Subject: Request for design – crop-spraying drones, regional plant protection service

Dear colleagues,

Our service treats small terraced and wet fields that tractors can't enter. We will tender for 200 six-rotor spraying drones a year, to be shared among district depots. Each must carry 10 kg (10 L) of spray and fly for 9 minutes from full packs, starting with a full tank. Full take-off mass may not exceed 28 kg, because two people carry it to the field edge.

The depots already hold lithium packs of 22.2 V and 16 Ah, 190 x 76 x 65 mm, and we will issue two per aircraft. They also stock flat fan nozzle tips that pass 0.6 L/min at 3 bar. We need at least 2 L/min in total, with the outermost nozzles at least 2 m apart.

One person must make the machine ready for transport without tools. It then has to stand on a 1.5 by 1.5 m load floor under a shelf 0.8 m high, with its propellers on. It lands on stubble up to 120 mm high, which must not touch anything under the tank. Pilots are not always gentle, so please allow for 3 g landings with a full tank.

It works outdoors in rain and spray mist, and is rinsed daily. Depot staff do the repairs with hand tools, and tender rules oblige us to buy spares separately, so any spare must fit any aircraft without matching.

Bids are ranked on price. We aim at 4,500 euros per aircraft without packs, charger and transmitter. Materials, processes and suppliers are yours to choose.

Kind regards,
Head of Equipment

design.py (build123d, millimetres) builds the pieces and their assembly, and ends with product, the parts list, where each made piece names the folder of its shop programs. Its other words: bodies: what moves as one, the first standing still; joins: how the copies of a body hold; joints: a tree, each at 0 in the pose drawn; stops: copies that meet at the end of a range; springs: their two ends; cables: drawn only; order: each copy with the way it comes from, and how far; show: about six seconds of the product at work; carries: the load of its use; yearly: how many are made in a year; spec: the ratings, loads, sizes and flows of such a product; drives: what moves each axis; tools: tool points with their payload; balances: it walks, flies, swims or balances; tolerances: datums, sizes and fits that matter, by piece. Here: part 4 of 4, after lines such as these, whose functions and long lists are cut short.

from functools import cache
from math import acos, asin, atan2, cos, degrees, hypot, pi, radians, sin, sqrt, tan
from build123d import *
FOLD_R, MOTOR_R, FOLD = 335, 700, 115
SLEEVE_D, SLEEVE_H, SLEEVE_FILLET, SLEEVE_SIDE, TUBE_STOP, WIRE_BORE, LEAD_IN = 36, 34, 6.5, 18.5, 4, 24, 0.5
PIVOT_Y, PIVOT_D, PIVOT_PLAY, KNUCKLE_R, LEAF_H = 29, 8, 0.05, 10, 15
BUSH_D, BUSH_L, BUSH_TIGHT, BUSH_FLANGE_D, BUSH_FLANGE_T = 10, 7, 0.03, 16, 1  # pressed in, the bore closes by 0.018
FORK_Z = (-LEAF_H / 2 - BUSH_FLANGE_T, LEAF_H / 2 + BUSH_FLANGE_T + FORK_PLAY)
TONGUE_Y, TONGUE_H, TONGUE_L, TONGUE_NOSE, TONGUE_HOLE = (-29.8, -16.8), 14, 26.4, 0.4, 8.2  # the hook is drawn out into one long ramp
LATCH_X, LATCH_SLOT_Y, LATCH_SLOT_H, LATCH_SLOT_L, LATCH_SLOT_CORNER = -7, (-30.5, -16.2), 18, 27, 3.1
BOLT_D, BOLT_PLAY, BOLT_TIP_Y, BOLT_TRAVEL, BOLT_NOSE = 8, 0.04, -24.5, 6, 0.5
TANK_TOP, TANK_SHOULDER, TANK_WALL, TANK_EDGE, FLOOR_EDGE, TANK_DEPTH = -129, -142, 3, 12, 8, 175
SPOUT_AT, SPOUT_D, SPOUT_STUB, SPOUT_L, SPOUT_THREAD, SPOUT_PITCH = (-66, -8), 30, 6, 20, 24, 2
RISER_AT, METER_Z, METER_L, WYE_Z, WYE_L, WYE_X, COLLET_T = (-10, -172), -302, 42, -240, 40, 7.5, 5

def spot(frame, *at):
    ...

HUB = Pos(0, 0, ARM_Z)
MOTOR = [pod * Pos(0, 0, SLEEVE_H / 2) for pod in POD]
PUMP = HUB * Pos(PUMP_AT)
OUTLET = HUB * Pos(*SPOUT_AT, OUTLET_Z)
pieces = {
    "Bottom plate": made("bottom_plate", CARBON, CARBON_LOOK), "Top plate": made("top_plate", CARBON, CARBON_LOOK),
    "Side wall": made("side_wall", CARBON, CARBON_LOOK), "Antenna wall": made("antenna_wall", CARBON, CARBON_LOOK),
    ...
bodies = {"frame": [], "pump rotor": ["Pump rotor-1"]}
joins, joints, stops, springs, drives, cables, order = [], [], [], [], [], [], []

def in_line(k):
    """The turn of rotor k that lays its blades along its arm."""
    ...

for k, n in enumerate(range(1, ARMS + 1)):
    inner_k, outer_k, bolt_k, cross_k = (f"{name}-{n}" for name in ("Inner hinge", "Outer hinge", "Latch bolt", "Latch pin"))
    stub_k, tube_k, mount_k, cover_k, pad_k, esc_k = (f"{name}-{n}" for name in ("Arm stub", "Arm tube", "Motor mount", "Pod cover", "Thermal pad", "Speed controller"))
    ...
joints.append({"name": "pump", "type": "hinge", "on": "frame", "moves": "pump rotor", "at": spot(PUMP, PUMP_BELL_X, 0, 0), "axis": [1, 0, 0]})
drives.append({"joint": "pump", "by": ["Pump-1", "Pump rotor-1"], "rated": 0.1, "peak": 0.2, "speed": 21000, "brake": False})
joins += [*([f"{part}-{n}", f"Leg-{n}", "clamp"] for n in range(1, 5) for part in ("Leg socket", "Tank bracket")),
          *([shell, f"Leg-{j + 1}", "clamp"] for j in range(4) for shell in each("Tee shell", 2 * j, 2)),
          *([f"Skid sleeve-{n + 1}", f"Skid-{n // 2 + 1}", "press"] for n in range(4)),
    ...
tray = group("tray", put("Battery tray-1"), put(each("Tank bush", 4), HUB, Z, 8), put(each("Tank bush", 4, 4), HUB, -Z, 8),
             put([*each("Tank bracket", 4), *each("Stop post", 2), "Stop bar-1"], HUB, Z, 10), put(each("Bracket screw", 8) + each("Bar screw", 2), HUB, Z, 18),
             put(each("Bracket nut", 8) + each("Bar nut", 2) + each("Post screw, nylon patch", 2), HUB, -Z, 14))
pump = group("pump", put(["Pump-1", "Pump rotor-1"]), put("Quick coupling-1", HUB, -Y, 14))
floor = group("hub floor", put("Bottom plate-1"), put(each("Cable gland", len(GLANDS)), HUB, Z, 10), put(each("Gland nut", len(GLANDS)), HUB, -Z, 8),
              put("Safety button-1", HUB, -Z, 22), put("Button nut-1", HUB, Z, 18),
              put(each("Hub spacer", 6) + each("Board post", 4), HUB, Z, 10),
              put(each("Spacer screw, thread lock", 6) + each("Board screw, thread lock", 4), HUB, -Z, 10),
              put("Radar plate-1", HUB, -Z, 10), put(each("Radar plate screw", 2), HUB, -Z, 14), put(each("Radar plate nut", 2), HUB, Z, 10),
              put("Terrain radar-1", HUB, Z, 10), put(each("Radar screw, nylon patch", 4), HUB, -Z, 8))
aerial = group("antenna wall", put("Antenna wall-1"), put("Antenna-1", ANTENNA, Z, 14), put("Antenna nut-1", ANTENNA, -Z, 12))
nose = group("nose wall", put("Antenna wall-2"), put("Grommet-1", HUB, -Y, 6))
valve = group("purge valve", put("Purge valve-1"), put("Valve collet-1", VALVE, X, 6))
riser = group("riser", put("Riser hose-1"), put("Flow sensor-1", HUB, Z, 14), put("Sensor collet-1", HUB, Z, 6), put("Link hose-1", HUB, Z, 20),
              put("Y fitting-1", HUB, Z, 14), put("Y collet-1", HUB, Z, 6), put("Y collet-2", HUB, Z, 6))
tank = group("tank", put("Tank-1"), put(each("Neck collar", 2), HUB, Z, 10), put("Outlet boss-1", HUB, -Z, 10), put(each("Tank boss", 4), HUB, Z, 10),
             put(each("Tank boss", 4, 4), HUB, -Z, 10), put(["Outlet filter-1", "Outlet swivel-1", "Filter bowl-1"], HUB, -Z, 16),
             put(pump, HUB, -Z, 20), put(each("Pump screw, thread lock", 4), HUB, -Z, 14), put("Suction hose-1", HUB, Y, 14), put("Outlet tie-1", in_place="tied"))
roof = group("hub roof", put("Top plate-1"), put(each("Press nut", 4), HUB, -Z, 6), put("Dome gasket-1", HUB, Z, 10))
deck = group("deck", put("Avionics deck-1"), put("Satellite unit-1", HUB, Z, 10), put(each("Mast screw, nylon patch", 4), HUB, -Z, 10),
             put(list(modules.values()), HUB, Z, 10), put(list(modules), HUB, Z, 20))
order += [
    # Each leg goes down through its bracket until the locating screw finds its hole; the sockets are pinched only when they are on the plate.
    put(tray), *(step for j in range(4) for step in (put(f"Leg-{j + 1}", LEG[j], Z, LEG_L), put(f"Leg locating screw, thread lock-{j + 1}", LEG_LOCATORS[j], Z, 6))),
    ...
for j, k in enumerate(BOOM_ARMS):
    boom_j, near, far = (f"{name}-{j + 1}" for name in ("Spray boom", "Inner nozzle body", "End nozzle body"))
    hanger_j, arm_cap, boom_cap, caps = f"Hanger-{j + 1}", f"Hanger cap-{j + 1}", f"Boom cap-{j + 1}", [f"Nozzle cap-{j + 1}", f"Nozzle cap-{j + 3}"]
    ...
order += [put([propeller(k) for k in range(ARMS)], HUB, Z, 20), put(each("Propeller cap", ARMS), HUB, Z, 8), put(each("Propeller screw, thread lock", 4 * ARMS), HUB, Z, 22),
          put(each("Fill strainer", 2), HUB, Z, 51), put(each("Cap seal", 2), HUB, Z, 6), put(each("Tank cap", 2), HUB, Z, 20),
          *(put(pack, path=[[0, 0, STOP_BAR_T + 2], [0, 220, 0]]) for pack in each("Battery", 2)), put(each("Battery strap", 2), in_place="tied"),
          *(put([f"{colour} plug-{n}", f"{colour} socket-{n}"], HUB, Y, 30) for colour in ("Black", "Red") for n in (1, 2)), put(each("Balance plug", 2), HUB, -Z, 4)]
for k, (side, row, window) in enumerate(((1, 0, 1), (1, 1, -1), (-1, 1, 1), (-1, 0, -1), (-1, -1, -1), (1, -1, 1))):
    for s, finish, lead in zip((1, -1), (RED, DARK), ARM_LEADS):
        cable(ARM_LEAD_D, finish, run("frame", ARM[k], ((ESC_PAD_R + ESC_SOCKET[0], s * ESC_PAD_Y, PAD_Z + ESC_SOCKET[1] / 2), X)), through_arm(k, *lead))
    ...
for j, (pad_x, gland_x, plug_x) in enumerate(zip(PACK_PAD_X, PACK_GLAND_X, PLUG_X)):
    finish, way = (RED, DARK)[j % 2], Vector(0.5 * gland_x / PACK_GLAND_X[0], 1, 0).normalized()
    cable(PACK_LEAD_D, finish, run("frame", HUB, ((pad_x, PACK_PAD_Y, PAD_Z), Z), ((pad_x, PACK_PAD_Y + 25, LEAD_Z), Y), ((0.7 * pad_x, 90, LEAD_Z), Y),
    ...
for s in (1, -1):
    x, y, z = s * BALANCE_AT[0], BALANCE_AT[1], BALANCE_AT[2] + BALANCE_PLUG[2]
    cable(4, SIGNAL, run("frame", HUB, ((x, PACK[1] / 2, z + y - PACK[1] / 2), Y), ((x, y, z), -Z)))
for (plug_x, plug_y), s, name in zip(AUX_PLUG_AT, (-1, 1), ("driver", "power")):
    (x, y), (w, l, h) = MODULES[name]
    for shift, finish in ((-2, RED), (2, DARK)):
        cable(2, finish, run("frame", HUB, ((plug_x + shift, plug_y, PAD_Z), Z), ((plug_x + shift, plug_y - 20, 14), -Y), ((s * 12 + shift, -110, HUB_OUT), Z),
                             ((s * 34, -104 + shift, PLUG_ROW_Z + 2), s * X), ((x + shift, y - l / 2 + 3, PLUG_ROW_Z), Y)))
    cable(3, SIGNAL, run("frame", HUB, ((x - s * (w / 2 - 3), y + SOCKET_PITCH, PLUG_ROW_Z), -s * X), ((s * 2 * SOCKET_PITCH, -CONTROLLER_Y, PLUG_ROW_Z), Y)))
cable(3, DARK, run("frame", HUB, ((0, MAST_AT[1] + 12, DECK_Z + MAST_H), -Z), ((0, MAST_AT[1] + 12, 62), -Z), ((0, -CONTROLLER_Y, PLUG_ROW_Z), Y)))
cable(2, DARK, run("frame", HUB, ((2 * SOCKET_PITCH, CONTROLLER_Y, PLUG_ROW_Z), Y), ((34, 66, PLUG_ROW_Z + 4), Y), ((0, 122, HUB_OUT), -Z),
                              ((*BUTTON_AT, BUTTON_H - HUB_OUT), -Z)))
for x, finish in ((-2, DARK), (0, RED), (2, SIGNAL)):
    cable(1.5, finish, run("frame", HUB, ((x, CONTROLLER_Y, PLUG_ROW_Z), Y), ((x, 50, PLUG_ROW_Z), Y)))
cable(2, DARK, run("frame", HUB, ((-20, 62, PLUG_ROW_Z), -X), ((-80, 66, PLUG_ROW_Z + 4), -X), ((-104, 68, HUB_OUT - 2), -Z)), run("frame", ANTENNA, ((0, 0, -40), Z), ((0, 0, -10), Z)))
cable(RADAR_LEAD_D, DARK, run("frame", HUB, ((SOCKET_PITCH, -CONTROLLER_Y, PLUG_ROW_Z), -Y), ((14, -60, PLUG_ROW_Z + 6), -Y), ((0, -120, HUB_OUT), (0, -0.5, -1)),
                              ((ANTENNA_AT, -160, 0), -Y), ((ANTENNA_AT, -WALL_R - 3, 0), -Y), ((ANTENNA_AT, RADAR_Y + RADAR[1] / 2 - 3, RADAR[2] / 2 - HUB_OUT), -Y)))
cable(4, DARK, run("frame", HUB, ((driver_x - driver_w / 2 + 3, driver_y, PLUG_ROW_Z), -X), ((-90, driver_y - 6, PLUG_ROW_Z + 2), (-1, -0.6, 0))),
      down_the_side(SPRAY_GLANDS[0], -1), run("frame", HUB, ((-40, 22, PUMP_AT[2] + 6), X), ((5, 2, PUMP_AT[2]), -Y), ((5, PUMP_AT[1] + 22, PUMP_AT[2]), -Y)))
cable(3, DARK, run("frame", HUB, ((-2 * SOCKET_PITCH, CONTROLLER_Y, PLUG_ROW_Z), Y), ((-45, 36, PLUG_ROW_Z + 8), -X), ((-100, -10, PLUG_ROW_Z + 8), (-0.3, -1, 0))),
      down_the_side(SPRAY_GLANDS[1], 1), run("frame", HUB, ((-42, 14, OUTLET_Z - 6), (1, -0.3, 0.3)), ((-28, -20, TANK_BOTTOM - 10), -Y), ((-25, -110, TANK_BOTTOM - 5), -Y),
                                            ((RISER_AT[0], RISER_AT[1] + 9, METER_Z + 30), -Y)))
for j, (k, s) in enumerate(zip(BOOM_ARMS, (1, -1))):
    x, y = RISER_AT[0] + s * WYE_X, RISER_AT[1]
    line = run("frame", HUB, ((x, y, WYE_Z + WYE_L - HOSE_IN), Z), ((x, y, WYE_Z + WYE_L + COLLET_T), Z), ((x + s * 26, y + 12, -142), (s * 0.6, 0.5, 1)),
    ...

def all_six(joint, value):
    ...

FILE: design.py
product = {
    "name": "Hexacopter crop sprayer drone",
    "yearly": 200,
    "pieces": pieces, "bodies": bodies, "joins": joins, "joints": joints, "stops": stops, "springs": springs,
    "drives": drives, "cables": cables, "order": order, "balances": True,  # it flies
    # Any two hinge halves go together: each is drilled in a jig that takes it by its butting face and pivot, and the tongue's hole has room for what is left.
    "tolerances": {name: {"general": "ISO 2768-mK", "datums": [[0, 0, SLEEVE_H / 2 - 2], [pivot / 2, PIVOT_Y, z]],
                          "features": [{"at": [LATCH_X, y, 0], "d": hole, "size": "H7", "position": 0.08}]}
                   for name, pivot, z, y, hole in (("Inner hinge", PIVOT_D, FORK_Z[0] - 4, LATCH_SLOT_Y[0] - 2, BOLT_D), ("Outer hinge", BUSH_D, 0, BOLT_TIP_Y, TONGUE_HOLE))},
    "tools": [{"on": "Tank-1", "at": spot(HUB, 0, 0, TANK_SHOULDER - 80), "payload_kg": 10}],
    "carries": [{"on": ["Tank-1"], "newtons": 100}],
    "show": [{"move": all_six("rotor", lambda k: in_line(k) + (-1) ** k * 1080) | {"pump": 1440}, "seconds": 2.5, "steady": True},
             {"move": all_six("latch", BOLT_TRAVEL), "seconds": 0.3},
             {"move": all_six("fold", FOLD), "seconds": 1.5},
             {"move": all_six("fold", 0), "seconds": 1.5},
             {"move": all_six("latch", 0), "seconds": 0.3}],
    "spec": {"grams": 15100, "volts": 44.4, "watts": 3560, "run_hours": 0.15, "use": "outdoor, wet", "rpm": 4000,
             # The tank is vented and bears only its liquid's head at 3 g; the dome is a rain cover and bears only the wind.
             # A rotor pulls with 80 N at full thrust, and a hand folds an arm with 60 N.
             "loads": [{"in": "Tank-1", "bar": 0.06}, {"in": "Dome-1", "bar": 0.005},
                       {"on": "Motor mount-2", "newtons": 80, "way": [0, 0, 1], "at": spot(MOTOR[1], 0, 0, 0)}, {"joint": "fold 1", "newtons": 60}],
             # The liquid runs on from the Y through the two boom hoses to the four nozzles
             "flows": [{"of": "water", "bar": 3, "in": spot(PUMP, 0, 20, 0), "out": spot(HUB, RISER_AT[0] + WYE_X, RISER_AT[1], WYE_Z + WYE_L - 5), "bore": 5},
                       {"of": "water", "bar": 0.06, "in": spot(OUTLET, 0, 0, SPOUT_L + 2), "out": spot(PUMP, 0, 20, 0), "bore": 7}]},
}
